**Kick-off: hose-fed washing quadcopter**

Our facade-cleaning customers want to wash walls, solar roofs and insulators without scaffolding. We will build them a washing quadcopter: a ground pump feeds it through a hose, and it aims a tilting twin-nozzle lance. We expect to sell 100 a year.

**Flight**
- 895 mm class (motor to motor, diagonal), which the operators' crews are trained for.
- Take-off mass 9 kg at most, including 1.4 kg of wet hose.
- Half an hour in the air per charge.
- A snagged hose may pull down with 100 N.

**Washing**
- Site pumps give 200 bar and 7.5 L/min.
- While washing, the jet must aim anywhere from level to 30° below.
- Nozzle tips stay at least 80 mm ahead of the rotor discs at every lance angle, to keep spray out of them.

**Site**
- IP45, from -10 to 40 °C.
- Folded, with the washing equipment off, it goes into a case 500 x 500 x 500 mm inside.
- Crews unfold it and change batteries by hand, without tools.

**Must fit**
- Supply hose: 1/4 inch pressure-washer quick coupler, 250 bar.
- Nozzles: on 1/4 inch quick plugs, like those the customers already have.
- On other days, with the washing equipment off, it carries their inspection gimbal: a port of 45 mm diameter, held by three M3 screws on a 22 mm circle, isolated from vibration.

**Money**
- €9,000 a unit for parts and assembly.
- €30,000 for all tooling together.

**Who makes it**
We are a small drone builder with an assembly and test room, a lathe and a mill. Within a day's drive are job shops for sheet metal, castings, machining, polymer and metal printing, moulding, composites, springs, gears, extrusions and circuit boards.

# The design

**1. What pump and hose do to the aircraft**
- Recoil: 7.5 L/min is 0.125 kg/s. At 200 bar it leaves at √(2 x 20 MPa / 1000 kg/m³) = 200 m/s, so the jet pushes back with 25 N.
- Hover: 9 kg x 9.81 / 4 = 22 N per rotor.
- Lean: to stand against the jet, the aircraft tips nose down by atan(25 / 88) = 16°. The lance tips with it.
- Snag: 100 N down, wherever the hose is tied.

**2. Four rotors, hung below the arms**
Six rotors would survive a motor failure. On an 895 mm diagonal, though, neighbouring motors of a hexagon stand 447 mm apart, too close for 533 mm propellers. Four leave 580 mm between front and rear motors, so I take four and accept that a lost motor brings it down. A parachute fired by the flight board must catch it, from an opening height to be tested; crews keep the ground clear at every height, as 9.3 kg can still injure under a canopy. The rotors hang under the arms, which leaves the pod tops clear for antennas. Direct-drive outrunners turn on 8 mm shafts in two sealed bearings. Hover takes an estimated 0.62 N m at 3,100 rpm, or 200 W each at the shaft, so about 950 W from the packs. The motors are rated 0.7 N m, 1.3 peak.

**3. Arms that fold past each other**
Arms of equal height on upright pins would collide when folded. I lean the pins by 15°. Over 112° of fold, the end of a front arm drops by about 105 mm and that of a rear one rises by about 97 mm, so the arms cross. The wires stay whole through the hinge; a coil in each tube gives the slack.

**4. A lock for gloved hands**
A union nut with a two-start thread of 4 mm lead draws the arm onto a flat butt face. A ball clicks along a ring of 48 dimples as it closes. On flutes alone, a hand would give the joint about half the preload that full thrust needs, so the nut has two wings, 60 mm across. Crews leave them upright to fold the arm. A nylon nut would save machining, but over 25 mm and 40 K it grows 0.08 mm more than the joint and goes slack, so the nut is aluminium 6061 like its neighbours. Full thrust, an estimated 44 N, bends the joint with 44 x 0.294 = 12.9 N m. The 23 x 21 mm carbon tube sees about 32 MPa where it leaves its ferrule.

**5. A lance between the front discs**
A short lance under the belly would spray beneath the rotors. The long one runs between the front discs, whose inner edges are 95 mm from the centre plane. Its tips stand 171 mm ahead of the discs when level, and the lower one still 96 mm at 25° down. The spine is a 20 mm carbon tube with a braided hose above and below. The gimbal port hangs under the nose for a clear view on inspection days. It also limits the lance to 7° up, where the first hose clamp passes under 3 mm below it.

**6. Water through the pivot**
Braided 250 bar hose is stiff, and bending it at the pivot would load the drive. Instead, water enters a fixed hollow steel axle and leaves into the hub between two O-rings of equal diameter, so pressure gives no end thrust. Weep holes drain a leak before it reaches the bearings.

The valve that starts and stops the jet would weigh 0.45 kg on board. It comes in the box instead, with a battery and a radio receiver, and crews couple it between pump and hose. The pilot's controller holds it open only while it hears the aircraft; without that signal it shuts. The flight board must end the signal as soon as the motors stop or the parachute fires, or the jet would run on as the aircraft comes down. How long the jet then runs on is to be tested. On board, a 26 g pipe of aluminium hexagon bar joins the strainer to the feed block.

**7. A spring carries the lance, a servo aims it**
The lance weighs on the pivot with an estimated 2.2 N m. A tension spring pulls 64 N on a 32 mm arm when level, 2.1 N m, so the lance stays about level without current. At 25° down the spring gives 128 N x 33 mm = 4.2 N m. With the aircraft leaning, the weight then gives only 1.7, so the servo must hold about 2.5 N m. A 3.2 N m servo through 18:54 teeth gives about 9 N m at stall after losses, 3 rated. The nozzles lie 22.5 mm either side of the axis, so equal jets add no moment.

**8. Tie the hose under the mass centre**
Hanging it from the rear water inlet would put the snag some 126 mm behind the estimated mass centre: 12.6 N m, or 44 N between front and rear rotor pairs. A 4 mm steel pin in the belly housing holds it about 18 mm behind instead. The strap that ties the hose to it isn't in the model yet. The pin spans 16 mm: 100 x 16 / 4 = 400 N mm, 64 MPa.

**9. Two packs, one latch**
Half an hour at 950 W takes 475 Wh. Two packs of twelve 5.9 Ah cells hold 24 x 5.9 x 3.85 = 545 Wh. They slide in from behind on either side of a hollow spine, and one turn button holds both.

**10. Dry body, wet belly**
Foam gaskets and silicone seal the body, and water-repellent filters cover its vents. The belly housing can't be sealed round a moving lance, so it is a drained wet bay. Only its circuit board sits in a closed well, with one sealed socket reaching out. Each motor driver lies in its pod and the end of its arm tube, and passes heat through an aluminium sink to the motor base, in the rotor's airflow.

**11. Processes that the tooling budget allows**
- Shells, covers, brackets and clamps: 22 designs in PA12. Moulds at even €3,000 each would cost €66,000, so they are sintered from powder. Bosses, hooded drains and sockets then need no slides. Walls are mostly 1.6 to 2.2 mm.
- Joints, motor bases, bells and hubs: aluminium 6061, turned or milled. Both bearing seats of a motor base are cut in one chucking.
- Blades: 800 a year in two hands, thin and twisted. These repay two moulds, in PA6-GF30 with a 0.7 mm trailing edge.
- Skid caps, dampers and wire bungs: small rubber moulds.
- Gaskets, mount plate and servo cheek: cut by laser, no tooling.

**12. Bought**
Carbon tubes, motor kits, servo, bearings, valve, strainer, hoses, couplers, nozzles, cells, cameras, radios and screws. Four leads run through each arm: two power, one signal, one antenna.

**Putting it together**
1. Build motors, then pods with sink and driver.
2. Bond tubes into ferrules, hang them in the knuckles, add lock nut, wires and pod.
3. Fit the tray with sensors and receivers; pot and screw in the arms.
4. Fit boards and computer to the tower, screw it to the tray, plug in the arm leads through the open nose, close the covers.
5. Add legs, packs, latch and gimbal bracket.
6. Build lance and drive and pressure-test them. Fit the board to the housing lid and close its well, hang the drive from the lid, plug in the servo, close the tub.
7. Screw the mount under the belly and the housing between its rails, then fit the propellers.

**Keeping it flying**
- Four screws drop the tub with lance and water inlet still fitted.
- Four rail screws and one plug take the washing equipment off.
- Two screws free each propeller without opening its blade pivots.

**Check against the brief**
- 895 mm class: met, √(683² + 578²) = 895 mm.
- Take-off mass 9 kg: missed on present estimates. The budget is 7.6 kg plus hose, but even with the valve at the pump the pieces add up to about 7.9 kg, so 9.3 kg with hose. Front motors then need about 0.74 N m while spraying, above their 0.7 rating. Until weight comes off, crews should lift less hose. Another 0.3 kg, plus what parachute and motors add, is still to be found.
- Half an hour: missed with the full hose. 545 Wh / 950 W is 34 minutes to empty packs at 9 kg. At 9.3 kg it is about 33 in hover and 31 while spraying, with no reserve; landing with a fifth left makes that 26 and 25. Cells no heavier than these must hold 475 x 33 / 31 / 0.8 = 632 Wh, which sprays for half an hour at 9 kg and lands with a fifth left. That is 274 Wh/kg, a task for semi-solid cells; their current in a snag and at -10 °C is to be tested.
- 100 N snag: missed; the pin is safe, at 64 MPa against a yield of about 205 for 304 steel, but the nylon path needs a pull test. The rotors can't hold height against a steady 100 N: at full speed they spare about 4 x 44 - 91 = 85 N. Stronger motors, rated above 0.74 N m, must lift 55 N a rotor: (91 + 100) / 4 = 48 N on average, about 50 N in front, which leaves 5 N there for steering and the weight still to be added. Whether that is enough is to be worked out. That draws about 950 x (55 / 22)^1.5 / 46 V = 82 A, so drivers, leads and pack fuses must outgrow today's 60 A.
- 200 bar: to be tested; the bought hoses and fittings are rated at least 250 bar. The valve unit isn't drawn yet and must match them.
- 7.5 L/min: to be tested; two 0.65 mm nozzles pass at most 2 x 0.332 mm² x 200 m/s = 8.0 L/min, so 7.5 needs a discharge factor of 0.94.
- Aim: 30° below is met at full pressure, with 16° of lean and 14° of tilt. Level is missed at full pressure: 16° of lean less 7° of lift leaves the jet about 9° down. A level jet needs the pump at about 85 bar, or 73 with the hose on the ground. There the remaining 7.6 kg leans atan(25 / 75) = 18.4° at full pressure, so stop and housing slot must let the lance rise 19°. The upper hose then comes level with the top of the housing lid, so the slot must run on through its roof. The gimbal bracket must come off for washing, by its four screws and a plug in its lead.
- Nozzle tips 80 mm ahead: met, 96 mm at worst, measured along the airframe.
- IP45 and -10 to 40 °C: to be tested.
- Case: to be tested; estimated 450 x 410 x 450 mm folded.
- No tools: met for the batteries, with one latch turned by hand. Unfolding hangs on the four lock nuts: if a gloved hand can't tighten them enough (see arm lock), their wings must grow. Only the washing equipment and the gimbal bracket need a key, for four screws each.
- Quick couplers: met, 1/4 inch and 250 bar at the inlet and both nozzles. Gimbal port: met, 45 mm across with three M3 on a 22 mm circle, with the lance off; how well its rubber dampers isolate it is to be tested.
- Arm lock: to be tested. On flutes alone, a hand torque of 2.5 N m gives roughly 500 N, which keeps the joint from tipping open up to about 500 x 0.0136 = 6.8 N m. With the mass centre ahead of the middle, a front arm already takes about 24.6 x 0.294 = 7.2 N m in hover at 9.3 kg, about 7.7 while spraying, and 12.9 at full thrust. One edge of the butt faces eases open well below the tipping moment; beyond it the joint tips on the opposite edge and the nut's thread takes the rest. The joint's stiffness is to be tested. With the stronger motors, the wings must bring at least 55 x 0.294 / 0.0136 = 1,190 N. That takes about 6 N m, or 115 N on each wing at 26 mm from the axis; whether a gloved hand gives it, and how much more a dry or gritty thread takes, is to be tested.
- Cost: not costed. Sintered shells, laser-cut sheet and bought units serve both aims. Parts and assembly must be quoted against €9,000, and all moulds against €30,000.

**Not yet safe on a snagged hose**
The model that follows still lacks these changes called for above: parachute, hose strap, valve unit, stronger motors with their supply, the last weight savings, new cells, more lance travel and a plug in the gimbal bracket's lead. Parachute, strap, valve, motors with their supply, and the tests of the winged nuts and the nylon path hold up its release; weight, cells and lance travel hold up its sale.

design.py (build123d, millimetres) builds the pieces and their assembly, and ends with product, the parts list, where each made piece names the folder of its shop programs. Its other words: bodies: what moves as one, the first standing still; joins: how the copies of a body hold; joints: a tree, each at 0 in the pose drawn; stops: copies that meet at the end of a range; couples: gears, screws, belts and cables; followers: pushed along until they touch; springs: their two ends; cables: drawn only; order: each copy with the way it comes from, and how far; show: about six seconds of the product at work; carries: the load of its use; yearly: how many are made in a year; spec: the ratings, loads, sizes and flows of such a product; drives: what moves each axis; tools: tool points with their payload; balances: it walks, flies, swims or balances. Part 1 of 5:

FILE: design.py
"""Hose-fed washing quadcopter: a folding 895 mm airframe with a belly housing and a tilting twin-nozzle lance."""

import math
from functools import cache

from build123d import *


# ---------------------------------------------------------------- skeleton (the nose points to -y)
ARM_Z = 271
FRONT_MOTOR, REAR_MOTOR = (364, -289), (319, 289)
FRONT_SWEEP, REAR_SWEEP = -28.5, 36.5
FRONT_REACH, REAR_REACH = 294, 269  # butt joint to motor axis
CANT = 4  # motors lean about their arms, for yaw
PROP_AZIMUTH, BLADE_LAG = (-81, -129, -111, -124), (0, 0, 0, 0, 0, 0, 0, 8)
SKID_X, SKID_Z, SKID_LENGTH, LEG_SPLAY = 195, 13, 320, 25.5
PIVOT_Y, LANCE_Z = -36, 148
TILT_UP, TILT_DOWN = 7, 25

# ---------------------------------------------------------------- body
WALL, SEAM, CORNER = 2.2, 0.3, 8
NOSE_Y, CHEEK_Y, BULKHEAD_Y, TAIL_Y = -134, -101, -72, 113
NOSE_X, SIDE_X = 32, 65
BELLY_Z, CHINE_Z, FLOOR_Z, DECK_Z, LID_Z, CROWN_Z = 252, 263, 286.5, 385, 403, 416
CHINE = 11
TRAY_PLAN = [(NOSE_X, NOSE_Y), (SIDE_X, CHEEK_Y), (SIDE_X, 78), (NOSE_X, TAIL_Y)]
NOSE_PLAN = [(NOSE_X, NOSE_Y), (SIDE_X, CHEEK_Y), (SIDE_X, BULKHEAD_Y)]
DECK_PLAN = [(NOSE_X, NOSE_Y), (SIDE_X, CHEEK_Y), (SIDE_X, 93), (45, TAIL_Y)]
CROWN_PLANS = [(404.5, DECK_PLAN), (406.5, [(31.5, -132), (64, -100), (64, 92.5), (44.5, 112)]), (409.5, [(31, -118), (61, -88), (62, 91), (43, 110)]),
               (CROWN_Z, [(28, -62), (42, -46), (42, 82), (30, 96)])]
NOSE_SEAM = [(43, FLOOR_Z - 1), (43, 355), (70, 370), (70, LID_Z + 1)]
GASKET, GASKET_SEAT, GASKET_OUT, GASKET_IN = 3, 2, 3, 7  # soft closed-cell foam, squeezed by a third
LID_SEAT = 1.2  # the top cover holds the rest of that seat
SPINE_X, FLOOR_OPENING = 6, [(40, -109), (54, -95), (54, -76)]
CHORD_T, LEG_WEB = 3.2, 8  # the tray's own deck, and the web between the legs
HATCHES = [[(40, -110), (52, -98), (52, -7)], [(52, 7), (52, 76), (29, 98)]]  # inside the gasket's seat all round
SHOULDER_BLEND, COVE, SIDE_SEAM, RIM_D, RIM_H = 7, (22, 5), (-80, 0.6), 14, 0.8  # cove: length, radius; seam: y, width
LOOM_WINDOWS, BELLY_RIB = [((-37, -17), (266, 281)), ((-6, 6), (271, 280)), ((17, 37), (266, 281))], (3, 13)
PILLARS, PILLAR_TOP = [(16, -120), (52, -70), (52, -29), (52, 14), (52, 60), (34, 95)], FLOOR_Z - 10
DRAINS, DRAIN_D, DRAIN_SLOT = [(0, -102), (0, 12)], 2.5, 0.9  # before and behind the web, each under a hood
LID_SCREWS, BROW_SCREW = [(53, -84), (53, -28), (53, 36), (41, 101)], (28, -122)
NOSE_SCREW, EAR_SCREW = (40, -128, 324), (64.5, -104, 383)
BELLY_POINTS, BELLY_PAD = [(28, -20), (28, 44)], 5
PILOT_AT, FRONT_RANGER_AT, STEREO_AT = (-12, -137, 385), (17, -137, 385), (50, -124, 385)
BAND_Z, SIDE_EYES, REAR_EYE_X = 396, (-57, 59), 30
TOP_EYE, TOP_RANGER_AT, TOP_BEACON_AT, TOP_LAMP_AT = (47, 56, 413), (-47, 15, 413), (0, 8, CROWN_Z), (0, 76, CROWN_Z)
TAIL_PAD_AT, TAIL_PAD, TAIL_LEAN, DOWN_EYE_X = (0, 104, 253), (66, 16, 12), 15, 24  # the down sensors look past the housing's back
DOWN_LIGHTS = (20, -88)
TOP_PANEL_AT, TOP_PANEL = (51, -12), (12, 22)
PORT_AT, LEAD_HOLE, GROMMET_D, GROMMET_BORE, GROMMET_PANEL = (-26, 74), (0, -116), 5, 3, 1.5
EYE_D, EYE_BODY, EYE_DEPTH, RANGER_PITCH, PILOT_D = 9, 9.4, 5, 12, 15
EYE_PLAY, RANGER_PLAY = 0.2, 0.4  # a ranger's two barrels go in at once
EYE_COLLAR, EYE_COLLAR_Z = 14, 411  # joins each upward window's seat to the sloping skin all round
GROOVES, GROOVE_PITCH, GROOVE_W, GROOVE_Y, GROOVE_END = 7, 8, 3, (-95, 55), (10, 409.5)  # end: length and floor of the deep slot at the front
INLET_AT, INLET, MESH_T, MESH_SLOTS = (17, -109, 406), (26, 10), 0.5, 11
DECK_VENTS, DECK_VENT, FILTER_T = [(43, -52), (43, 72)], (29, 23), 0.2  # in and out, under the deck's overhang
BAFFLE_T, BAFFLE_WAY, SPINE_WAY = 1.6, (36, 394, 8, 4), (5, (62, 78))  # ways for leads, closed round them with silicone
FAN_X, FAN_Y, FAN_Z, FAN_S, FAN_T, FAN_P, FAN_BAFFLE = 13, -35, 400, 25, 10, 20, 7
COMPUTER_AT, COMPUTER, COMPUTER_HOLES = (0, 14, 390), (46, 70, 5), (39, 63)
SINK, FINS = (31, 54, 12), 7
RECEIVERS_Y, RECEIVER_Z, RECEIVER, RECEIVER_HOLES = (-54, 42), 259, (44, 30, 7), 38
IMU_Y, IMU, IMU_PAD = -22.5, (30, 30, 14), 3

# ---------------------------------------------------------------- boards
PCB = 1.6
STACK_Y, STACK_Z, STACK_HOLES, STACK_GAP = -84, 332, [(x, y) for x in (27, -27) for y in (30, -16)], 15
POWER_BOARD, FLIGHT_BOARD, PLUG_SCREWS = (94, 76), (64, (-26, 44)), [(x, y) for x in (38, -38) for y in (22.5, -17.5)]
ESC_X, ESC_W, ESC_TAIL, ESC_Z, ESC_HOLES = (-125, 23.5), 20.2, (-3, 18.2), -2, [(20, 6.5), (20, -6.5)]  # tail: from x, width
CARRIER_D, CARRIER_WALL, CARRIER_END, BULK_X, BULK_PITCH = 20.6, 0.8, -156, -89.5, 30
CARRIER_RING, CARRIER_CORD, CARRIER_GROOVE, TUBE_LEAD_IN = 18, 2, 2.8, (0.5, 2)  # O-ring 18 x 2, its groove's width; the ramp in the tube's mouth: depth, length
CARRIER_WINDOW = ((-145, -127), 16)  # for the plugs: along the arm, width
PACK_BOARD, PACK_BOARD_Y, PACK_HOLES = (46, 68), 12, [(0, 28), (0, -28)]
PAYLOAD_BOARD, PAYLOAD_BOARD_AT, PAYLOAD_HOLES = (56, 32), (-19, 58.5, 178), [(-24, -12), (24, 12)]
# Sockets: x and y of the mouth, and the heading it opens toward (None: square to the board); -1 puts it underneath.
POWER_SOCKETS = {"arm 1": (-29, -32, None), "arm 2": (29, -32, None), "arm 3": (14.5, -32, None), "arm 4": (-14.5, -32, None), "port": (-47, 31, 180), "flight": (0, 38, 90), "computer": (16, 38, 90)}
FLIGHT_SOCKETS = {"arm 1": (-20.5, -26, 270), "arm 2": (20.5, -26, 270), "arm 3": (10.5, -26, 270), "arm 4": (-10.5, -26, 270), "gimbal": (0, -26, 270), "beacon": (32, -7.5, 0), "lamp": (-32, -7.5, 180),
                  "inertial": (32, 3, 0), "satellite": (32, 17, 0), "port": (-32, 3, 180), "radio": (-32, 16, 180), "power": (0, 44, 90), "computer": (-16, 44, 90)}
ESC_SOCKETS = {"power": (ESC_X[0], 0, 180), "signal": (ESC_X[0], 0, 180, -1), "lamp": (20, 0, None), **{f"phase {i + 1}": (13, (i - 1) * 4.8, None, -1) for i in range(3)}}
PAYLOAD_SOCKETS = {"supply": (28, 1.5, 0), "servo": (-21, 6, None)}
SEALED_POLES, SEALED_PITCH, SEALED_X, SEALED_H, SEALED_PEG = {"servo": 3}, 2, (-5.4, 3), 17.4, (-1.5, 2.05)  # JST JWPF: body across its row of pins, height; peg, beyond the last pin
SEALED_END, SEALED_WALL, SEALED_PRESS, SEALED_DEPTH, SEALED_GRIP = 2.5, 0.9, 0.03, 9, 8  # body beyond the end pins; the plug's length inside and outside it
POLE_PITCH, POLE_HOLE, POLE_PINS, TAB_X, TAB_Y, PEG_SETBACK = 9, 3.75, (3.4, 0.7), 15, 31, 5.1  # pins: power, signal
PACK_SOCKETS = {"balance": (18, 0, None), "key": (19, 17, None), "heat": (18.5, -18.5, None)}

# ---------------------------------------------------------------- batteries
PACK_X, PACK_Z, PACK_W, PACK_L, PACK_H, PACK_WALL = 8, 334.5, 70, 170, 91, 1.6
PACK_CAP, PACK_BEVEL, PACK_RECESS, PACK_RIBS = 16, 9, (19, 84, 106), 12
RAIL_X, RAIL_W, RAIL_DEPTH, RAIL_PLAY, PLUG_X = 16, 4, 3, 0.5, 32  # from the pack's inner face
RAIL_TAPER, GROOVE_FLARE = (14, 1), (10, 10)  # lead-ins: length, and width at the end
PLUG, PLUG_NOSE, PLUG_FLOAT, PLUG_FLANGE, PLUG_SEAL = (12, 30), (5, 7, 24), 0.5, (19, 1.5, 37), (4, 4, 2.7)  # seal: width, thickness, seat
PEGS, PEG_D, PEG_L, PEG_PLAY = [(42, 0, 36), (42, 0, -36)], 6, 9.5, 0.6  # they carry the pack's front
CELLS, CELL, CELL_Y, PAD, PAD_FITTED, CELL_RIBS = 12, (58, 138, 6.1), 27, (54, 132, 6), 4.6, (6, 29, 39, 49, 57)
FELT_CELLS, THERMISTOR, VENT_Z, VENT_D, VENT_HOLE = (1, 6, 10), (0.5, 14, 4), 24, 12, 6
KEY_X, KEY_D, KEY_T = 44, 14, 0.8  # on/off key in the rear face
LATCH_Y, LATCH_L, LATCH_D, LATCH_T, LATCH_TURN, LATCH_LUG = BULKHEAD_Y + PACK_L + 0.3, 46, 15, 10.2, 90, 40
DETENTS, DETENT_H, DETENT_SLOPE, LATCH_SHANK = (225, 315), 0.5, 25, 12
LATCH_COIL, LATCH_SEAT = (1, 9.5, 3, 13), 3.9  # wire, outside, working coils, free length: 28 N as fitted

# ---------------------------------------------------------------- arm joint (x along the arm from the butt faces, y to the side it folds to)
TUBE_D, TUBE_BORE, TUBE_START, TUBE_SHORT = 23, 21, 3, 4
SHOULDER_W, SHOULDER_H, SHOULDER_X, SPIGOT, SPIGOT_X = 30, 31, -34, 24, -56
JOINT_D, NOSE_L, NOSE_NECK, KNUCKLE_Y, NOSE_RELIEF = 30, 10, (27.2, 3), 19, 3  # neck: diameter, length
JOINT_PITCH, JOINT_LEAD, FLANK, ROOT_W, ROOT_GAP = 2, 4, 15, 0.7, 0.25  # Tr 30 x 4 (P2) on the knuckle's nose
THREAD_CHAMFER = 1.4  # to below the root, at both ends of nose and sleeve
RELIEF_ARC, RELIEF_CUTTER = 140, 1.9  # the same chamfer where the nose's relief ends the thread: its angle, and the cutter's radius
HINGE_AT, HINGE_LEAN, FOLD = (-19, 9.5, 0), 15, 112
PIN_D, PIN_L, PIN_PRESS, TONGUE, TONGUE_PLAY, SLOT_END, SLOT_R = 4, 20, 0.02, 9, (0.04, 0.4), 10.3, 2.1
DRUM_R, CHANNEL_W, CHANNEL_END = 6, 8, -6.2  # the folding loom leaves its bore by an open channel, and winds on the tongue's round eye
SLOT_FLOOR = HINGE_AT[1] - DRUM_R - 0.3
DISCS, DISC_D, DISC_BORE, DISC_T, DISC_FREE, DISC_SET, BUSH_L = 3, 10, 4.2, 0.6, 0.85, 0.19, 5  # nested, 1500 N on the tongue through a bush
PIN_TOP = TONGUE / 2 + BUSH_L + (DISCS - 1) * DISC_T + DISC_FREE - DISC_SET
WAY_D, WAY_Y, SPIGOT_BORE = 11, -4, (15, -2.5)  # cable bore; bore and y in the spigot
WAY_Z, WAY_R = 2, (1.5, 1)  # the same bore in the ferrule, and its outer and inner round mouth
BUNG_L, BUNG_GRIP, BUNG_FLANGE, BUNG_SEAT = 8, (0.8, 0.4), (18, 1.5), 1.2  # grip: oversize at flange and tip
STRANDS = {"plus": (2.3, -2.6, 0), "minus": (2.3, 2.6, 0), "coax": (1.4, 0, 3.4), "data": (1.6, 0, -3.4)}  # an arm's loom: diameter, and y, z in a bung
PANEL_X, PANEL, PANEL_LAP, POCKET_FLOOR = -22, (21, 22, 1.2), 1, 1  # the cover in the knuckle's side
PANEL_DRAIN = (3, 1.7)
KNUCKLE_SCREWS = [(-40, 8), (-51, 8), (-45.5, 2.5)]
LIMITER_D, LIMITER_L = 6, 3  # each screw tightens on a metal spacer, and loads no nylon
FERRULE_L, FERRULE_D, FERRULE_PIN_X, KEY_PIN, TUBE_DRAIN = 25, 27.6, 11, 6, 2
RING_CORD, SLEEVE_RING, SLEEVE_RING_X = 1.5, 25, 19.5
SLEEVE_D, SLEEVE_END, SLEEVE_THREAD, SLEEVE_RIM, SLEEVE_TRAVEL = 37, 29, (-9.7, 0.5), (39, 1.7, 3.5), 12  # rim: diameter, length, end of its slope
SLEEVE_RELIEF, SLEEVE_RAMP = (32.6, 16.5), (29, 18)  # diameter and end of the hollow behind the thread, and of the O-ring's lead-in
CLICKS, CLICK_R, CLICK_D, PLUNGER_ANGLE = 48, 17.5, 2, -37.5  # dimples in the sleeve's mouth for a sprung ball in the knuckle
PLUNGER_D, PLUNGER_L, PLUNGER_BALL = 4, 9, 2.5
BALL_OUT = NOSE_L + SLEEVE_THREAD[0] + CLICK_D / 2 - PLUNGER_BALL / 2 * (math.sqrt(2) - 1)  # in a dimple, nearly its whole stroke
FLUTES, FLUTE_D, FLUTE_DEPTH, SLEEVE_FLUTE_L = 12, 8, 1, 35
WING_D, WING_W, WING_Z = 60, 6, (2, 20)  # the lock sleeve's two wings: span, thickness, place along the arm

# ---------------------------------------------------------------- pod and rotor (origin where arm and motor axes cross)
CLAMP_D, CLAMP_X, CLAMP_SCREWS = 30, -38, [(x, y) for x in (-25, -8) for y in (-16, 16)]
POD_PINS_X, POD_PIN_Z, POD_PIN_L = (-32, -16.5), 8.5, 8  # both pass right through the tube's wall
POD_RIB, POD_GAP, FACET = (7, 17.5), 0.4, 4
HOOP, HOOP_T, HOOP_GAP, CLAMP_BAND = (19, 17), 1.4, 8.6, (31.6, 4)  # ribs over the clamp on both sides of each screw; band at its mouth
POD_W, POD_FOOT, POD_FLOOR, POD_TOP, POD_ROOF, MAST_X = 28, -25, -22, 23, 20, 16.5
POD_SEAM = [(-50, 0), (17, 0), (26, -20), (26, POD_FLOOR), (40, POD_FLOOR)]
MAST_SCREWS = [(MAST_X - 7, 0), (MAST_X + 7, 0)]
ANTENNA_ROWS = [(POD_TOP, 4, 29, 25), (39, 7, 28, 21), (87, 8.5, 24.5, 15)]  # z, x from, x to, width
CUP_Z, CUP_TOP, CUP_D, CUP_TOP_D, CUP_TABS, CUP_SEAT = 31, 72, 50, 41, 3, 0.6
LAMP_Z, LAMP, LAMP_BEZEL, LENSES = 0, (14, 37, 4.5), (1.5, 1.2), (3, 7, 9)  # bezel: width, height; lenses: count, diameter, pitch
MOTOR_D, MOTOR_SCREWS, PHASE_X, PHASE_D = 67, [(x, y) for x in (-13, 13) for y in (-7, 7)], 19, 8
SINK_X, SINK_W, SINK_T, SINK_BED, FOOT_D, SINK_POSTS = (-16.5, 22), 21, 2.5, 0.3, 6.5, (18, 22)  # the motor driver's heat sink
FOOT_SEAT, FOOT_HOLE = 6.7, 7.1  # in the mount's floor: one foot locates the sink, and epoxy fills the play round the other three
SINK_WEB, SINK_STEP, SINK_HEAD, SINK_R, SINK_RECESS = (-1, 2), 3.2, (10, -5.5), 3.5, (10, 1.2)  # head: end and underside; recess over the shaft's screw
FILLER_T, SWITCH_H, SWITCH_X = 0.6, 1.2, 3.7  # gap filler under the board and under its lower switches
SINK_Z = (POD_FLOOR + SINK_BED, POD_FLOOR + SINK_BED + SINK_T)
BASE_PILOT, BASE_FLANGE, BASE_END, BASE_TUBE = -23.5, (-29, -32), -47, 20  # tube
SPOKES, SPOKE_R, SPOKE_WINDOW = 6, 26.5, (8, 28)  # window: width, angle between the centres of its ends
SHAFT_D, MOTOR_BEARING, UPPER_BEARING, SEAT_PRESS = 8, (8, 16, 5, 10.6), -29, 0.014  # 688 in N7 seats
STATOR_D, STATOR_Z, TEETH, POLES, AIR_GAP = 60, (-45, -36), 24, 28, 0.4
RING_BORE, RING_Z, BELL_END, BELL_FLOOR = 64.4, (-48, -33), -53, -50.5
VENT_PAIRS, VENT_SPREAD, VENT_W, WINDOWS, WINDOW_D, WINDOW_R = 6, 24, 7, 6, 13, 22
BLADE_PIVOT, HUB_W, HUB_T, POST_D, POST_END, HUB_SCREW, JOURNAL_D = 22, 16, 2.5, 13, -61, 8, 8
EYE_R, EYE_T, NECK_W, SHIM, STRAP_T, STOP_BLOCK, STOP_H, BLADE_FOLD = 9, 4.5, 16, 1.6, 3.2, (25, 14), 6, 102
WAVE_D, WAVE_BORE, WAVE_T, WAVE = 14, 8.2, 0.15, 0.6  # wave spring at its working height
BLADE_Z = POST_END - SHIM - EYE_T / 2
JOURNAL_END = POST_END - 2 * SHIM - EYE_T - WAVE
STRAP_Z = JOURNAL_END - STRAP_T
# 21 x 10 inch blade: x from its pivot, leading and trailing edge (y, z), thickness, camber, thickness of the tail, which is the least that fills
BLADE_ROWS = [(9, 7.8, -0.1, -7.5, -0.1, 3.2, 0, 3.2), (15, 9, 0.7, -12, -1.8, 4.4, 0.3, 2.4), (24, 11.3, 3.5, -26, -11, 4.2, 1.3, 1), (36, 13, 5, -32, -14.5, 4.2, 1.8, 0.7),
              (60, 14, 5, -32, -13, 4.1, 1.9, 0.7), (100, 13, 5, -28, -8.5, 3.6, 1.7, 0.7), (150, 11.5, 4.5, -22.5, -3.5, 2.9, 1.4, 0.7), (200, 9.5, 4.5, -17, -0.5, 2.2, 1, 0.7),
              (232, 7.5, 4.5, -13, 1, 1.7, 0.7, 0.7), (244.5, 2.5, 4, -10, 2, 1.2, 0.4, 0.7)]
NACA_THICKNESS = {0.5: 0.2969, 1: -0.126, 2: -0.3516, 3: 0.2843, 4: -0.1036}  # four-digit aerofoils: power of the chord's share, and its factor

# ---------------------------------------------------------------- legs (z along the strut from the skid's axis)
STRUT_D, STRUT_BORE, STRUT_Z = 22, 20, (12, 229)
SKID_D, SKID_BORE, CAP_D, CAP_BORE, CAP_L, CAP_END = 18, 16, 26, 17.5, 16, 4
TEE_D, TEE_H, TEE_BAR_D, TEE_L = 26, 38, 22.5, 40
SOCKET_D, SOCKET_PITCH, SOCKET_Z, SOCKET_THREAD, PLUG_D, KEY_Z = 26, 1.5, (232, 272), 15, 18, 258
LEG_BOSS_D, LEG_BOSS_Z, COLLAR_D, COLLAR_Z, COLLAR_FLUTES, COLLAR_FLUTE_L = 31, (251, 289), 31, (226, 248), 8, 16

# ---------------------------------------------------------------- front camera bracket
BRACKET_SCREW, BRACKET_FOOT = (15.5, 275), (46, -84)
BRACKET_KNEE, BRACKET_HIP = (45, -162, 239), (47, -104, 238)
DAMPERS = [((64, -190, 203), (0.45, -0.26, 0.85)), ((56, -80, 209), (0.45, 0.26, 0.85))]
DAMPER_D, DAMPER_NECK, DAMPER_HALF, RING_T, RING_D = 14, 7, 5.5, 2.5, 14
CRADLE_Y, CRADLE_Z, CRADLE, GIMBAL_Z, GIMBAL_D, GIMBAL_SCREWS = -135, 221, (66, 62, 3), 189, 45, 11

# ---------------------------------------------------------------- belly housing
MOUNT_X, POSTS_Y, POST_L, PLATE_T = 42, (-29, -2, 25, 52), 40, 2
PLATE_Z = BELLY_Z - BELLY_PAD - PLATE_T
BAR_Y, BAR_W, BAR_SCREWS = (-45, 68), 6, (-38, 61)
BAR_TOP = PLATE_Z - POST_L
BOX_Z, BOX_SEAM, BOX_TOP, BOX_ROOF, BOX_R, BOX_EDGE, TUB_WALL = 93, 180, 192, 189, 14, 9, 1.6
BAR_Z = (BAR_TOP + BOX_TOP) / 2
BOX_PLAN = [(18, -64), (69, -55), (69, 80)]
SNOUT_X, SNOUT_Y, SLOT_W, SLOT_Z = 18, -85, 22, (96.5, 186)
TUB_SCREWS, TUB_LUG, INLET_SLOT, GLAND_AT, GLAND_D = [(55, -42), (55, 66)], 4, 21, (22, 57), 12
WELL_X, WELL_Y, WELL_Z, WELL_WALL, WELL_COVER, WELL_SCREWS = (-49.5, 34.5), (40, 77.6), 164.5, 1.6, 1.5, [(-52, 54), (37, 58)]  # the payload board's dry room
SUPPLY_HOSE = [((75, 170, 112), (0.75, 0.2, -0.6)), ((175, 162, 55), (0.93, 0, -0.37)), ((275, 152, 20), (0.85, -0.45, -0.3)), ((316, 78, 3), (0.2, -0.98, 0))]  # place, heading
ANCHOR_Y, ANCHOR_Z = -8, 100  # hose strap, just behind the mass centre

# ---------------------------------------------------------------- tilt drive and water way (origin on the tilt axis)
G18, G18_PITCH, G18_CORE, G14, G14_PITCH, G14_CORE = 9.73, 0.907, 8.8, 13.16, 1.337, 11.8  # ISO 228 G1/8 and G1/4
AXLE_D, TILT_BEARING, BEARING_X, SEAL_X, BORE_D = 12, (12, 21, 5, 14.9), 8, 4.7, 5  # 6801
SEAL_D, SEAL_W, GALLERY, WEEP_D, WEEP_X, AXLE_FLATS = 14.4, 2, (10, 3, 6.4), 1.5, 7.2, (13, 3.8)  # gallery: diameter, floor, mouth
HUB_X, HUB_FRONT, HUB_BACK, HUB_H, HUB_NOSE, HUB_NOSE_H, HUB_STEP = 14, -16, 14, 31, -39, 12.5, (9, 21)  # step: the x that is left beyond that z
STOP_AT, STOP_D, STOP_L, STOP_DEPTH = (4, 15.5), 6, 16, 7
# The balance spring carries the lance about level: 2.1 N m, from 64 N on an arm of 32 mm.
SPRING_X, SPRING_ENDS, HUB_POST_Y, BALANCE_COIL = -3, ((21, 26), (99, -10)), 12, (2.2, 15.5, 20, 68.5)  # wire, outside, working coils, free length
MODULE, WHEEL_TEETH, PINION_TEETH, GEAR_W, BACKLASH, WHEEL_SCREWS = 0.8, 54, 18, 6, 0.08, [(8, 15), (8, -15)]
CENTRES = MODULE * (WHEEL_TEETH + PINION_TEETH) / 2
CHEEK_X, CHEEK_SPAN, CHEEK_TAIL, CHEEK_SCREWS = (-30, -24), (-12, 74), (107, 3), (14, 40, 66)
FEED_X, FEED_WEB, FEED_SPAN, FEED_HALF, FEED_SCREWS, WATER_X = (18, 50), 8, (-12, 16), 11, (-6, 10), 39
ROOF = BOX_ROOF - LANCE_Z
SERVO_L, SERVO_W, SERVO_UP, SERVO_DOWN, SERVO_AX, SERVO_EARS, SERVO_EAR_T, SERVO_HOLES = 40.4, 20, 10, 26.7, 10.1, 54.5, 2.5, (49.5, 10)
SPLINE_D, SPLINE_Z = 5.9, (11.6, 15.4)
PIPE_L, STRAINER_L, PORT_DEPTH = 42, 48, 9

# ---------------------------------------------------------------- lance
SPINE_D, SPINE_BORE, SPINE_Y = 20, 18, (PIVOT_Y + HUB_FRONT - 1, -672)
HOSE_D, HOSE_BORE, HOSE_CLOSE, NOZZLE_Z = 10, 4, 15.1, 22.5
HOSE_BENDS = (-80, -143, -535, -640)
CLAMPS_Y, CLAMP_W, CLAMP_WALL, CLAMP_GRIP = (-152, -347, -526), 14, 3.4, 0.6
HEAD_Y, HEAD_W, HEAD_H, HEAD_BULGE, HEAD_WALL = (-604, -678), 26, 85, 31, 10
HEAD_SKIN, HEAD_SCREW_Y, TAIL_FLATS, TAIL_L = 1.8, -620, 14, 15
COUPLER_Y = HEAD_Y[1] - 4  # each hose end stands out of the head, and slides in it as the hose changes length
COUPLER_L, BALL_AT, COLLAR_AT, NOZZLE_L, ORIFICE = 27, 21, 31, 48, 0.65

# ---------------------------------------------------------------- features
ADD, CUT, KEEP = Mode.ADD, Mode.SUBTRACT, Mode.INTERSECT
FOOT = (Align.CENTER, Align.CENTER, Align.MIN)
UP, DOWN, FORE, AFT, LEFT, RIGHT = (0, 0, 1), (0, 0, -1), (0, -1, 0), (0, 1, 0), (1, 0, 0), (-1, 0, 0)
SIDES = (1, -1)
CLEAR = {2.2: 2.5, 2.9: 3.3, 3: 3.4, 4: 4.5}
PILOT = {2.2: 1.7, 2.9: 2.3}
SUNK_HEAD = 2.24  # ISO 10642, times the thread
CORE = {2: 1.6, 3: 2.5, 4: 3.3, 6: 5, G18: G18_CORE, G14: G14_CORE}


def both(points):
    """The points and their mirror images across x = 0."""
    return [(s * p[0], *p[1:]) for p in points for s in SIDES]


def grid(w, h):
    return [(i * w / 2, j * h / 2) for i in SIDES for j in SIDES]


def facing(at, way, across=None):
    """A place whose z points along way."""
    return Plane(at, x_dir=across, z_dir=way).location


def on(frames, places):
    return [frame * place for frame in frames for place in places]


def level(z):
    return Plane.XY.offset(z)


def station(y):
    """The x-z plane at y; it looks forward."""
    return Plane.XZ.offset(-y)


def block(x, y, z, mode=ADD):
    """A box between three pairs of faces."""
    with Locations((sum(x) / 2, sum(y) / 2, sum(z) / 2)):
        Box(abs(x[1] - x[0]), abs(y[1] - y[0]), abs(z[1] - z[0]), mode=mode)


def boss(points, way, d, length, mode=ADD, end_d=None):
    """A round or tapered boss from each point along way; with CUT, a flat-bottomed hole."""
    with Locations(*[facing(p, way) for p in points]):
        if end_d:
            Cone(d / 2, end_d / 2, length, align=FOOT, mode=mode)
        else:
            Cylinder(d / 2, length, align=FOOT, mode=mode)


def hole(points, way, d, depth):
    boss(points, way, d, depth, CUT)


def tapped(points, way, d, depth, drilled):
    """Tapped holes: the thread at its major diameter, the tap drill beyond it."""
    hole(points, way, d, depth)
    hole(points, way, CORE[d], drilled)


def at_z(points, z):
    return [(x, y, z) for x, y in points]


def polygon(plane, points, r=0, inset=0):
    with BuildSketch(plane) as sketch:
        Polygon(*points, align=None)
        if inset:
            offset(amount=-inset, kind=Kind.INTERSECTION)
        if r:
            fillet(sketch.vertices(), r)
    return sketch.sketch


def mirrored(half):
    return half + [(-x, y) for x, y in reversed(half)]


def plan(half, z, inset=0, r=CORNER):
    """A symmetric outline with round corners, at height z."""
    return polygon(level(z), mirrored(half), r, inset)


def rounded(plane, x, y, r):
    return polygon(plane, [(x[0], y[0]), (x[1], y[0]), (x[1], y[1]), (x[0], y[1])], r)


def faceted(plane, x, y, facet=FACET):
    """A rectangle with its corners cut off."""
    return polygon(plane, [p for a, b, i, j in ((x[0], y[0], 1, 1), (x[1], y[0], -1, 1), (x[1], y[1], -1, -1), (x[0], y[1], 1, -1))
                           for p in [(a, b + j * facet), (a + i * facet, b)][::i * j]], 1.2)


def arc_slot(plane, radius, start, angle, width):
    """A slot round the plane's origin; the angles are those of its ends' centres."""
    with BuildSketch(plane) as sketch:
        with BuildLine(mode=Mode.PRIVATE) as middle:
            CenterArc((0, 0), radius, start, angle)
        SlotArc(middle.edge(), width)
    return sketch.sketch


def pad(sketch, way, depth, mode=ADD):
    extrude(sketch, amount=depth, dir=way, mode=mode)


def spun(profile, axis=Axis.Z, mode=ADD):
    """Revolves a profile of (radius, length along the axis) points."""
    plane = Plane.XZ if axis == Axis.Z else Plane.YX
    revolve(polygon(plane, profile), axis, mode=mode)


def turned(profile):
    """The same about z, as a body to be placed."""
    return revolve(polygon(Plane.XZ, profile), Axis.Z, mode=Mode.PRIVATE)


def hexagon(at, way, flats, length, across=None, mode=ADD):
    with BuildSketch(Plane(at, x_dir=across, z_dir=way)) as sketch:
        RegularPolygon(flats / 2, 6, major_radius=False)
    pad(sketch.sketch, way, length, mode)


def strut(a, b, w, t):
    """A flat bar from a to b, w wide across and t thick, running a little past both."""
    a, b = Vector(a), Vector(b)
    with Locations(facing((a + b) / 2, b - a, (b - a).cross(Vector(UP)))):
        Box(w, t, (b - a).length + t * 0.6)


def ledge(half, z, r=CORNER):
    """The flange inside a rim at z, on which a gasket lies."""
    with BuildPart() as flange:
        pad(plan(half, z - LID_SEAT, 1, r - 1), DOWN, 2)
        pad(plan(half, z, GASKET_IN, max(r - GASKET_IN, 1)), DOWN, 4, CUT)
    return flange.part


def gasket(half, r=CORNER):
    with BuildPart() as seal:
        pad(plan(half, 0, GASKET_OUT, r - GASKET_OUT), UP, GASKET)
        pad(plan(half, 0, GASKET_IN, max(r - GASKET_IN, 1)), UP, GASKET, CUT)
    return seal.part


def tube(d, bore, length):
    with BuildPart() as part:
        Cylinder(d / 2, length, align=FOOT)
        hole([(0, 0, 0)], UP, bore, length)
    return part.part


def board(outline, holes, leads=()):
    """A bare board; holes and leads: places and diameter of its screw holes, and of the large ones for wires and pins."""
    with BuildPart() as laminate:
        pad(outline, UP, PCB)
        for places, size in (*holes, *leads):
            hole(at_z(places, 0), UP, size, PCB)
    return laminate.part


def span(size):
    return -size / 2, size / 2


def gear_outline(plane, teeth, start=0):
    """Involute teeth of 20 degrees; the first is centred at the angle start."""
    pitch = MODULE * teeth / 2
    base, tip, root = pitch * math.cos(math.radians(20)), pitch + MODULE, pitch - 1.25 * MODULE
    unroll = lambda r: math.degrees(math.sqrt(max(r * r / base**2 - 1, 0)) - math.acos(min(base / r, 1)))
    half = lambda r: 90 / teeth - math.degrees(BACKLASH / 2 / pitch) + unroll(pitch) - unroll(r)
    polar = lambda r, a: (r * math.cos(math.radians(a)), r * math.sin(math.radians(a)))
    low = max(base, root)
    flank = (low, (low + tip) / 2, tip)
    with BuildSketch(plane) as sketch:
        with BuildLine():
            for k in range(teeth):
                a, step = start + k * 360 / teeth, 360 / teeth
                for s in SIDES:
                    ThreePointArc(*[polar(r, a + s * half(r)) for r in flank])
                    if low > root:
                        Line(polar(root, a + s * half(low)), polar(low, a + s * half(low)))
                ThreePointArc(polar(tip, a - half(tip)), polar(tip, a), polar(tip, a + half(tip)))
                ThreePointArc(polar(root, a + half(low)), polar(root, a + step / 2), polar(root, a + step - half(low)))
        make_face()
    return sketch.sketch


# ---------------------------------------------------------------- places
# Arms: 1 front right, 2 front left, 3 rear left, 4 rear right. Rotors 1 and 3 turn anticlockwise, seen from above.
ARM_SIDE, IS_FRONT, SPIN = (-1, 1, 1, -1), (True, True, False, False), (1, -1, 1, -1)
REACH = [FRONT_REACH if front else REAR_REACH for front in IS_FRONT]
HEADING = [90 - s * (90 - (FRONT_SWEEP if front else REAR_SWEEP)) for s, front in zip(ARM_SIDE, IS_FRONT)]
MOTOR_AT = [(s * m[0], m[1], ARM_Z) for s, m in zip(ARM_SIDE, (FRONT_MOTOR, FRONT_MOTOR, REAR_MOTOR, REAR_MOTOR))]
ARMS = [Pos(m) * Rot(0, 0, h) * Pos(-reach, 0, 0) for m, h, reach in zip(MOTOR_AT, HEADING, REACH)]
KNUCKLES = [arm * Rot(0 if front else 180, 0, 0) for arm, front in zip(ARMS, IS_FRONT)]  # turned over, a front knuckle lifts a rear arm
HINGE = Pos(HINGE_AT) * Rot(0, -HINGE_LEAN, 0)
PINS = [k * Pos(HINGE_AT[0], s * HINGE_AT[1], 0) * Rot(0, -HINGE_LEAN, 0) for k, s in zip(KNUCKLES, ARM_SIDE)]
PODS = [arm * Pos(reach, 0, 0) * Rot(spin * CANT, 0, 0) for arm, reach, spin in zip(ARMS, REACH, SPIN)]
ROTORS = [pod * Rot(0, 0, a - h) for pod, a, h in zip(PODS, PROP_AZIMUTH, HEADING)]
PIVOTS = [ROTORS[i // 2] * Rot(0, 0, i % 2 * 180) * Pos(BLADE_PIVOT, 0, 0) * Rot(0, 0, lag) for i, lag in enumerate(BLADE_LAG)]
LEGS = [Rot(0, 0, a) * Pos(SKID_X, 0, SKID_Z) * Rot(0, -LEG_SPLAY, 0) for a in (0, 180)]
PACKS = [Pos(0, BULKHEAD_Y, PACK_Z) * Rot(0, a, 0) * Pos(PACK_X, 0, 0) for a in (0, 180)]
LATCH = facing((0, LATCH_Y, PACK_Z), AFT, LEFT)
TILT = Pos(0, PIVOT_Y, LANCE_Z)
SERVO = TILT * facing((CHEEK_X[0] - SERVO_EAR_T, CENTRES, 0), LEFT, FORE)
SERVO_MID = SERVO_AX - SERVO_L / 2
SERVO_SCREWS = [(SERVO_MID + x, y) for x, y in grid(*SERVO_HOLES)]
PIPE = TILT * facing((WATER_X, FEED_SPAN[1], 0), AFT, LEFT)
NOZZLES = [facing((0, COUPLER_Y, LANCE_Z + s * NOZZLE_Z), FORE, LEFT) for s in SIDES]
TUBES = [arm * Rot(spin * CANT, 0, 0) * Pos(TUBE_START, 0, 0) * Rot(0, 90, 0) for arm, spin in zip(ARMS, SPIN)]
PLUNGERS = [k * facing((-NOSE_L, 0, 0), LEFT, AFT) * Rot(0, 0, 90 - s * (90 - PLUNGER_ANGLE)) * Pos(CLICK_R, 0, 0) for k, s in zip(KNUCKLES, ARM_SIDE)]
ROOT_BUNGS = [arm * facing((SPIGOT_X, -spin * SPIGOT_BORE[1], 0), LEFT, AFT) for arm, spin in zip(ARMS, SPIN)]
POD_BUNGS = [pod * facing((CARRIER_END + BUNG_L, 0, 0), RIGHT, FORE) for pod in PODS]
DAMPER_AT = [facing((s * p[0], *p[1:]), (s * w[0], *w[1:])) for p, w in DAMPERS for s in SIDES]
POWER_AT = facing((0, STACK_Y, STACK_Z), FORE, LEFT)
FLIGHT_AT = POWER_AT * Pos(0, 0, PCB + STACK_GAP)
PACK_BOARD_AT = facing((PLUG_X, PACK_BOARD_Y, 0), AFT, LEFT)
PACK_KEY = facing((KEY_X, PACK_L - KEY_T / 2, 0), AFT, LEFT)
THERMISTORS = [Pos(PLUG_X + CELL[0] / 2, CELL_Y + CELL[1] / 2, (k - (CELLS - 1) / 2) * CELL[2]) for k in FELT_CELLS]
PAYLOAD_AT = facing(PAYLOAD_BOARD_AT, DOWN, LEFT)
SEALED_AT = {name: PAYLOAD_AT * Pos(*PAYLOAD_SOCKETS[name][:2], PCB) for name in SEALED_POLES}
TAIL_FACE = facing(TAIL_PAD_AT, DOWN, LEFT) * Rot(TAIL_LEAN, 0, 0)
FANS = [facing((s * FAN_X, FAN_Y, FAN_Z), FORE, LEFT) for s in SIDES]
FAN_SCREWS = [(FAN_P / 2, FAN_P / 2), (-FAN_P / 2, -FAN_P / 2)]
# Sensors, by the shell that carries them; z looks out through the window.
NOSE_EYES = [facing(p, FORE, LEFT) for p in both([STEREO_AT])]
DECK_EYES = [facing((s * SIDE_X, y, BAND_Z), (s, 0, 0), AFT) for s in SIDES for y in SIDE_EYES] + [facing((s * REAR_EYE_X, TAIL_Y, BAND_Z), AFT, LEFT) for s in SIDES]
TOP_EYES = [facing(p, UP, LEFT) for p in both([TOP_EYE])]
BELLY_EYES = [TAIL_FACE * Pos(s * DOWN_EYE_X, 0, 0) for s in SIDES]
NOSE_RANGERS = [facing(FRONT_RANGER_AT, FORE, UP)]
DECK_RANGERS = [facing((s * SIDE_X, sum(SIDE_EYES) / 2, BAND_Z), (s, 0, 0), AFT) for s in SIDES] + [facing((0, TAIL_Y, BAND_Z), AFT, LEFT)]
TOP_RANGERS = [facing(TOP_RANGER_AT, UP, AFT)]
BELLY_RANGERS = [TAIL_FACE]
PILOT_CAMERA = facing(PILOT_AT, FORE, LEFT)
BEACONS = [facing(TOP_BEACON_AT, UP, LEFT), facing((*DOWN_LIGHTS, BELLY_Z), DOWN, LEFT)]
FLOODS = [facing(TOP_LAMP_AT, UP, LEFT), facing((-DOWN_LIGHTS[0], DOWN_LIGHTS[1], BELLY_Z), DOWN, LEFT)]


def windows(eyes, rangers):
    """Seats for cameras and rangers: a pad behind the wall, room for the module, and the windows with a flare outside."""
    barrels = [r * Pos(s * RANGER_PITCH / 2, 0, 0) for r in rangers for s in SIDES]
    with Locations(*eyes, *barrels):
        boss([(0, 0, -1)], DOWN, 12.6, EYE_DEPTH - 1)
    for lenses, bore in ((eyes, EYE_D + EYE_PLAY), (barrels, EYE_D + RANGER_PLAY)):
        with Locations(*lenses):
            block(span(12.2), span(10), (-EYE_DEPTH, -EYE_DEPTH - 7), CUT)
            add(turned([(0, -EYE_DEPTH), (bore / 2, -EYE_DEPTH), (bore / 2, -1), (5.4, 0), (5.4, 4), (0, 4)]), mode=CUT)

# ---------------------------------------------------------------- body
@cache
def make_chassis():
    """The tray that carries arms, legs and payload."""
    r, (low, high), seat = LEG_BOSS_D / 2, LEG_BOSS_Z, FLOOR_Z - GASKET_SEAT
    (rib_x, rib_y), (rib_w, rib_h), bilge = BELLY_POINTS[0], BELLY_RIB, [(SIDE_X - CHINE, BELLY_Z + 1), (SIDE_X - 1, CHINE_Z)]
    with BuildPart() as deck:  # closes the tray to a box between each pair of arms
        pad(plan(TRAY_PLAN, seat, 1, CORNER - 1), DOWN, CHORD_T)
        for hatch in HATCHES:
            pad(plan(hatch, seat), DOWN, CHORD_T, CUT)
    with BuildPart() as web:  # ties the legs; the looms pass through its windows
        pad(polygon(station(LEG_WEB / 2), mirrored(bilge + [(SIDE_X - 1, seat)])), FORE, LEG_WEB)
        for x, z in LOOM_WINDOWS:
            pad(rounded(station(LEG_WEB / 2), x, z, 4), FORE, LEG_WEB, CUT)
    with BuildSketch(level(CHINE_Z)) as waist:  # the shoulders blend into the tray
        add(plan(TRAY_PLAN, 0))
        for arm in ARMS:
            add(rounded(Plane(Pos(0, 0, -ARM_Z) * arm), (SHOULDER_X - 46, SHOULDER_X), span(SHOULDER_W), 0))
        offset(amount=SHOULDER_BLEND)
        offset(amount=-SHOULDER_BLEND)
    with BuildPart() as hull:
        loft([plan(TRAY_PLAN, BELLY_Z, CHINE), plan(TRAY_PLAN, CHINE_Z), plan(TRAY_PLAN, FLOOR_Z)], ruled=True)
    with BuildPart() as pillars:
        boss(at_z(both(PILLARS), PILLAR_TOP), DOWN, 9.2, PILLAR_TOP - BELLY_Z)
        add(hull.part, mode=KEEP)
    with BuildPart() as chassis:
        add(hull.part)
        for arm in ARMS:
            pad(rounded(Plane(arm * Plane.YZ.offset(SHOULDER_X).location), span(SHOULDER_W), span(SHOULDER_H), 4), -Plane(arm).x_dir, 46)
        pad(waist.sketch, UP, ARM_Z + SHOULDER_H / 2 - 4 - CHINE_Z)
        pad(rounded(Plane(TAIL_FACE), span(TAIL_PAD[0]), span(TAIL_PAD[1]), 6), -Plane(TAIL_FACE).z_dir, TAIL_PAD[2])
        for leg in LEGS:
            with Locations(leg):
                add(turned([(0, low), (r - 1.3, low), (r, low + 3), (r, high - 8), (r - 1.5, high), (r - 7, high + 9), (0, high + 12)]))
        pad(polygon(station(6), mirrored([(40, BELLY_Z + 1), (68, 243), (82, 243), (68, 278)])), FORE, 12)
        block(span(100), span(20), (230, BELLY_Z), CUT)
        loft([plan(TRAY_PLAN, BELLY_Z + WALL, CHINE + 0.8), plan(TRAY_PLAN, CHINE_Z + 1, WALL, 6), plan(TRAY_PLAN, FLOOR_Z + 1, WALL, 6)], ruled=True, mode=CUT)
        add([deck.part, web.part])
        # ribs that lead the payload from its four inserts into web and walls
        for s in SIDES:
            block((s * rib_x - rib_w / 2, s * rib_x + rib_w / 2), (rib_y, BELLY_POINTS[1][1]), (BELLY_Z + 1, BELLY_Z + rib_h))
            for _, y in BELLY_POINTS:
                pad(polygon(station(y + rib_w / 2), [(s * x, z) for x, z in [(rib_x, BELLY_Z + rib_h), (rib_x, BELLY_Z + 1), *bilge, (SIDE_X - 1, BELLY_Z + 22)]]), FORE, rib_w)
        # shoulder sockets, each with a seat for its bung's flange, and three screws above and below
        for knuckle, s in zip(KNUCKLES, ARM_SIDE):
            with Locations(knuckle):
                block((SPIGOT_X - 3.5, SHOULDER_X - 1), span(SPIGOT + 3), span(SPIGOT + 3))
                block((SPIGOT_X - 0.3, SHOULDER_X), span(SPIGOT + 0.2), span(SPIGOT + 0.2), CUT)
                hole([(SPIGOT_X, s * SPIGOT_BORE[1], 0)], RIGHT, BUNG_FLANGE[0] + 0.6, BUNG_SEAT)
                hole([(SPIGOT_X, s * SPIGOT_BORE[1], 0)], RIGHT, SPIGOT_BORE[0] - 1, 22)
                for side in SIDES:
                    hole([(x, s * y, 0) for x, y in KNUCKLE_SCREWS], (0, 0, side), LIMITER_D + 0.2, 30)
        for leg in LEGS:
            with Locations(leg):
                hole([(0, 0, SOCKET_Z[1])], DOWN, SOCKET_D + 0.2, 40)
                hole([(0, 0, SOCKET_Z[1])], UP, 18, 13)
                hole([(0, -20, KEY_Z)], AFT, PIN_D + 0.4, 40)
        add(pillars.part)
        hole(at_z(both(PILLARS), PILLAR_TOP), UP, 8.2, FLOOR_Z - PILLAR_TOP)
        hole(at_z(both(PILLARS), PILLAR_TOP), DOWN, CLEAR[2.9], 3)
        hole(at_z(both(PILLARS), PILLAR_TOP - 3), DOWN, 6.2, PILLAR_TOP - BELLY_Z)
        boss(at_z(both(BELLY_POINTS), BELLY_Z - BELLY_PAD), UP, 9, 10)
        hole(at_z(both(BELLY_POINTS), BELLY_Z - BELLY_PAD), UP, 4, 8)
        # camera bracket: two inserts in the nose, two feet under the belly
        nose_points = both([(BRACKET_SCREW[0], NOSE_Y, BRACKET_SCREW[1])])
        boss(nose_points, AFT, 9, 9)
        hole(nose_points, AFT, 4, 7)
        boss(at_z(both([BRACKET_FOOT]), BELLY_Z), UP, 9, 9)
        hole(at_z(both([BRACKET_FOOT]), BELLY_Z), UP, 4, 7)
        receiver_points = [(s * RECEIVER_HOLES / 2, y, BELLY_Z + 1) for s in SIDES for y in RECEIVERS_Y]
        boss(receiver_points, UP, 6, RECEIVER_Z - BELLY_Z - 1)
        hole(receiver_points, UP, PILOT[2.2], 7)
        with Locations(*at_z(DRAINS, BELLY_Z + WALL)):
            boss([(0, 0, 0)], UP, 8, DRAIN_SLOT + 1.2)
            block(span(10), span(DRAIN_D + 0.5), (0, DRAIN_SLOT), CUT)
            hole([(0, 0, 0)], DOWN, DRAIN_D, WALL)
        windows(BELLY_EYES, BELLY_RANGERS)
        hole([light.position for light in (BEACONS[1], FLOODS[1])], UP, 10.2, 3)
        hole([(*LEAD_HOLE, BELLY_Z)], UP, GROMMET_D, 3)
        hole([(*LEAD_HOLE, BELLY_Z + GROMMET_PANEL)], UP, 10, 1)
        with Locations((*PORT_AT, BELLY_Z)):
            Box(14.2, 9.2, 6, mode=CUT)
    return chassis.part


def cowl(place, d, stretch):
    """A raised rim round a window in the nose, flaring into the skin."""
    height = NOSE_Y - place.position.Y
    with BuildPart() as rim:
        for depth, flare in ((0, 0), (0.5, 1), (0.85, 3), (1.1, 6.5)):
            with BuildSketch(Plane(place).offset(-depth * height)):
                SlotCenterToCenter(stretch, d + flare) if stretch else Circle((d + flare) / 2)
        loft()
    return rim.part


@cache
def upper_shell():
    """The skin of nose and deck, from which tower and nose cover are cut."""
    with BuildPart() as shell:
        pad(plan(DECK_PLAN, DECK_Z), UP, LID_Z - DECK_Z)
        fillet(shell.edges().group_by(Axis.Z)[0], 3)
        pad(plan(DECK_PLAN, FLOOR_Z), UP, LID_Z - FLOOR_Z)
        block(span(200), (BULKHEAD_Y, 200), (FLOOR_Z, DECK_Z), CUT)
        chamfer(shell.edges().filter_by_position(Axis.Z, DECK_Z - 0.1, DECK_Z + 0.1).filter_by_position(Axis.Y, 0, 200), 1.2)
        # cowls round the forward cameras, bosses under the cover's screws
        boss(both([STEREO_AT]), AFT, 17, 22, end_d=29.5)
        boss(both([NOSE_SCREW]), AFT, 9, 10, end_d=16)
        add(cowl(PILOT_CAMERA, 24, 0))
        add(cowl(NOSE_RANGERS[0], 14, RANGER_PITCH))
        # rims round the side windows, a cove onto each front shoulder, the seam before the bulkhead
        for place, stretch in [(eye, 3) for eye in DECK_EYES[:4]] + [(ranger, RANGER_PITCH) for ranger in DECK_RANGERS[:2]]:
            with BuildSketch(Plane(place)):
                SlotCenterToCenter(stretch, RIM_D - 0.4)
            extrude(amount=RIM_H, taper=40)
        (x0, y0), (x1, y1), (length, r) = *NOSE_PLAN[:2], COVE
        for s in SIDES:
            cheek = Plane((s * (x0 + x1) / 2, (y0 + y1) / 2, FLOOR_Z), x_dir=(s, -1, 0), z_dir=(-1, -s, 0))
            with BuildSketch(cheek):
                Polygon((-1, 0), (r - 0.5, 0), (r - 0.5, r), (-1, r), align=None)
                with Locations((r, r + 0.8)):
                    Circle(r, mode=CUT)
            extrude(amount=length / 2, both=True)
            block((s * (SIDE_X - 0.4), s * (SIDE_X + 1)), [SIDE_SEAM[0] + y for y in span(SIDE_SEAM[1])], (FLOOR_Z, LID_Z), CUT)
        pad(plan(NOSE_PLAN, FLOOR_Z, WALL, 5), UP, LID_Z - FLOOR_Z, CUT)
        pad(plan(DECK_PLAN, DECK_Z + WALL, WALL, 5), UP, LID_Z - DECK_Z, CUT)
        add(ledge(DECK_PLAN, LID_Z))
        boss(both([EAR_SCREW]), AFT, 8, 15)
    return shell.part


def nose_zone(gap):
    """What belongs to the nose cover, grown by gap."""
    with BuildPart() as zone:
        pad(polygon(station(CHEEK_Y), mirrored(NOSE_SEAM), inset=-gap), FORE, 50)
        boss(both([(NOSE_SCREW[0], NOSE_SCREW[1] + 10, NOSE_SCREW[2])]), FORE, 16.4 + 2 * gap, 30)
    return zone.part


@cache
def make_tower():
    """Battery bay with its floor, spine and bulkhead, the side walls of the nose, and the sensor deck."""
    with BuildPart() as tower:
        add(upper_shell())
        add(nose_zone(SEAM), mode=CUT)
        pad(plan(TRAY_PLAN, FLOOR_Z), UP, WALL)
        pad(polygon(station(CHEEK_Y), mirrored(NOSE_SEAM[:2]), inset=-SEAM), FORE, 50, CUT)
        pad(plan(NOSE_PLAN, FLOOR_Z, WALL + SEAM, 5), UP, WALL)
        block(span(2 * SIDE_X - 2), (CHEEK_Y + 4, BULKHEAD_Y), (FLOOR_Z, FLOOR_Z + WALL))
        pad(plan(FLOOR_OPENING, FLOOR_Z, r=4), UP, WALL, CUT)
        boss(at_z(both(PILLARS), FLOOR_Z + 1), DOWN, 7.5, FLOOR_Z + 1 - PILLAR_TOP)
        hole(at_z(both(PILLARS), PILLAR_TOP), UP, PILOT[2.9], 11)
        # hollow spine, battery rails, latch seat
        block(span(2 * SPINE_X), (BULKHEAD_Y - 1, LATCH_Y), (FLOOR_Z + 1, DECK_Z + 1))
        block(span(2 * SPINE_X - 3.6), (BULKHEAD_Y + 4, LATCH_Y - 16), (FLOOR_Z, DECK_Z + 1), CUT)
        block(span(SPINE_WAY[0]), SPINE_WAY[1], (DECK_Z, DECK_Z + 3), CUT)
        crest, (taper, tip), end = PACK_H / 2 - RAIL_DEPTH + RAIL_PLAY, RAIL_TAPER, LATCH_Y - 8
        for x in (PACK_X + RAIL_X, -PACK_X - RAIL_X):
            for root, s in ((FLOOR_Z + 1, -1), (DECK_Z + 1, 1)):
                loft([rounded(station(y), (x - w / 2, x + w / 2), sorted((root, PACK_Z + s * (crest + back))), 0)
                      for y, w, back in ((BULKHEAD_Y, RAIL_W, 0), (end - taper, RAIL_W, 0), (end, tip, 2))], ruled=True)
        with Locations(*PACKS):
            boss(PEGS, AFT, PEG_D, PEG_L - 2)
            boss([(x, PEG_L - 2, z) for x, _, z in PEGS], AFT, PEG_D, 2, end_d=PEG_D - 3)
        with Locations(LATCH):
            boss([(0, 0, 0)], DOWN, LATCH_D, 12)
            hole([(0, 0, 0)], DOWN, 5, 10)
            add(latch_sector(90 - LATCH_LUG / 2, LATCH_LUG, 4.9, LATCH_D / 2 - 0.2, 2.5))
            add(detent_ribs(DETENTS, 4.5, LATCH_D / 2 - 0.3))
        # board stack, seats of the battery plugs, nose cover and top cover
        stack = [(x, STACK_Y, STACK_Z + z) for x, z in STACK_HOLES]
        boss(stack, AFT, 8, BULKHEAD_Y - STACK_Y - 1)
        hole(stack, AFT, 4, 9)
        backing = [(x, STACK_Y, STACK_Z + z) for x, z in PLUG_SCREWS]
        boss(backing, AFT, 6, BULKHEAD_Y - STACK_Y - 1)
        with Locations(*on(PACKS, [Pos(PLUG_X, 0, 0)])):
            rim, _, seat = PLUG_SEAL
            back = -seat - 1.6
            block(span(PLUG[0] + 2 * rim + 3), (back, -1), span(PLUG[1] + 2 * rim + 3))
            block(span(PLUG[0] + 2 * rim + 0.4), (-seat, 0), span(PLUG[1] + 2 * rim + 0.4), CUT)
            block(span(PLUG[0] + 0.4), (back, 0), span(PLUG[1] + 0.4), CUT)
        hole(backing, AFT, PILOT[2.2], 8.4)
        lugs = both([(NOSE_SCREW[0], NOSE_SCREW[1] + 10, NOSE_SCREW[2])])
        boss(lugs, AFT, 8, 10)
        for s in SIDES:
            pad(polygon(level(NOSE_SCREW[2] - 2), [(s * 42, -118), (s * 46, -118), (s * 56, -108), (s * 42, -108)]), UP, 4)
        hole(lugs, AFT, PILOT[2.9], 10)
        hole(both([EAR_SCREW]), AFT, PILOT[2.2], 13)
        boss(at_z(both(LID_SCREWS), LID_Z), DOWN, 7, LID_Z - DECK_Z - 1)
        for s in SIDES:
            block((s * LID_SCREWS[0][0], s * (SIDE_X - 1)), (LID_SCREWS[0][1] - 1.5, LID_SCREWS[0][1] + 1.5), (DECK_Z + 1, LID_Z - 1))
        hole(at_z(both(LID_SCREWS), LID_Z), DOWN, PILOT[2.2], 10)
        # the baffle parts the deck from wall to wall and up to the cover; computer seats; vents under the overhang
        block(span(4 * FAN_X + 4), (FAN_Y, FAN_Y + FAN_BAFFLE), (DECK_Z + 1, FAN_Z + FAN_S / 2 + 0.5))
        block(span(2 * SIDE_X - 2), (FAN_Y, FAN_Y + BAFFLE_T), (DECK_Z + 1, LID_Z - SEAM))
        with BuildPart():
            add(Pos(0, 0, -SEAM) * cover_room(SEAM))
            block(span(2 * SIDE_X), (FAN_Y, FAN_Y + BAFFLE_T), (DECK_Z, CROWN_Z), KEEP)
        with Locations(*both([(BAFFLE_WAY[0], FAN_Y, BAFFLE_WAY[1])])):
            Box(BAFFLE_WAY[2], 3 * BAFFLE_T, BAFFLE_WAY[3], mode=CUT)
        with Locations(*FANS):
            hole([(0, 0, 0)], DOWN, FAN_S - 3, FAN_BAFFLE)
            hole(at_z(FAN_SCREWS, 0), DOWN, PILOT[2.2], FAN_BAFFLE)
        with Locations(COMPUTER_AT):
            boss(at_z(grid(*COMPUTER_HOLES), 0), DOWN, 6, 7)
            hole(at_z(grid(*COMPUTER_HOLES), 0), DOWN, PILOT[2.2], 5.6)
        with Locations(*at_z(both(DECK_VENTS), DECK_Z)):
            block(span(DECK_VENT[0] - 3), span(DECK_VENT[1] - 3), (0, WALL), CUT)
        windows(DECK_EYES, DECK_RANGERS)
        add(Pos(0, 0, LID_Z - LID_SEAT) * gasket(DECK_PLAN), mode=CUT)
    return tower.part


@cache
def make_nose_cover():
    with BuildPart() as cover:
        add(upper_shell())
        add(nose_zone(0), mode=KEEP)
        boss(both([(NOSE_SCREW[0], NOSE_SCREW[1] + 1, NOSE_SCREW[2])]), AFT, 8, 9)
        hole(both([NOSE_SCREW]), AFT, CLEAR[2.9], 11)
        hole(both([EAR_SCREW]), AFT, CLEAR[2.2], 4)
        hole(both([NOSE_SCREW]), FORE, 6, 5)
        hole(both([EAR_SCREW]), FORE, 5, 20)
        for x, y in both([BROW_SCREW]):  # the top cover's front screws
            boss([(x, y, LID_Z)], DOWN, 7, 9)
            block((x - 1.2, x + 1.2), (NOSE_Y + 1, y), (LID_Z - 9, LID_Z - LID_SEAT - 0.5))
            hole([(x, y, LID_Z)], DOWN, PILOT[2.2], 8)
        windows(NOSE_EYES, NOSE_RANGERS)
        with Locations(*NOSE_EYES):
            block(span(10), span(10), (-EYE_DEPTH, -24), CUT)
        with Locations(PILOT_CAMERA):
            boss([(0, 0, -1)], DOWN, 24, 6)
            add(turned([(0, -8), (PILOT_D / 2 + 0.1, -8), (PILOT_D / 2 + 0.1, -2), (10, 0), (0, 0)]), mode=CUT)
    return cover.part


def crown(drop=0):
    with BuildPart() as solid:
        loft([plan(DECK_PLAN, LID_Z - drop)] + [plan(half, z - drop) for z, half in CROWN_PLANS], ruled=True)
    return solid.part
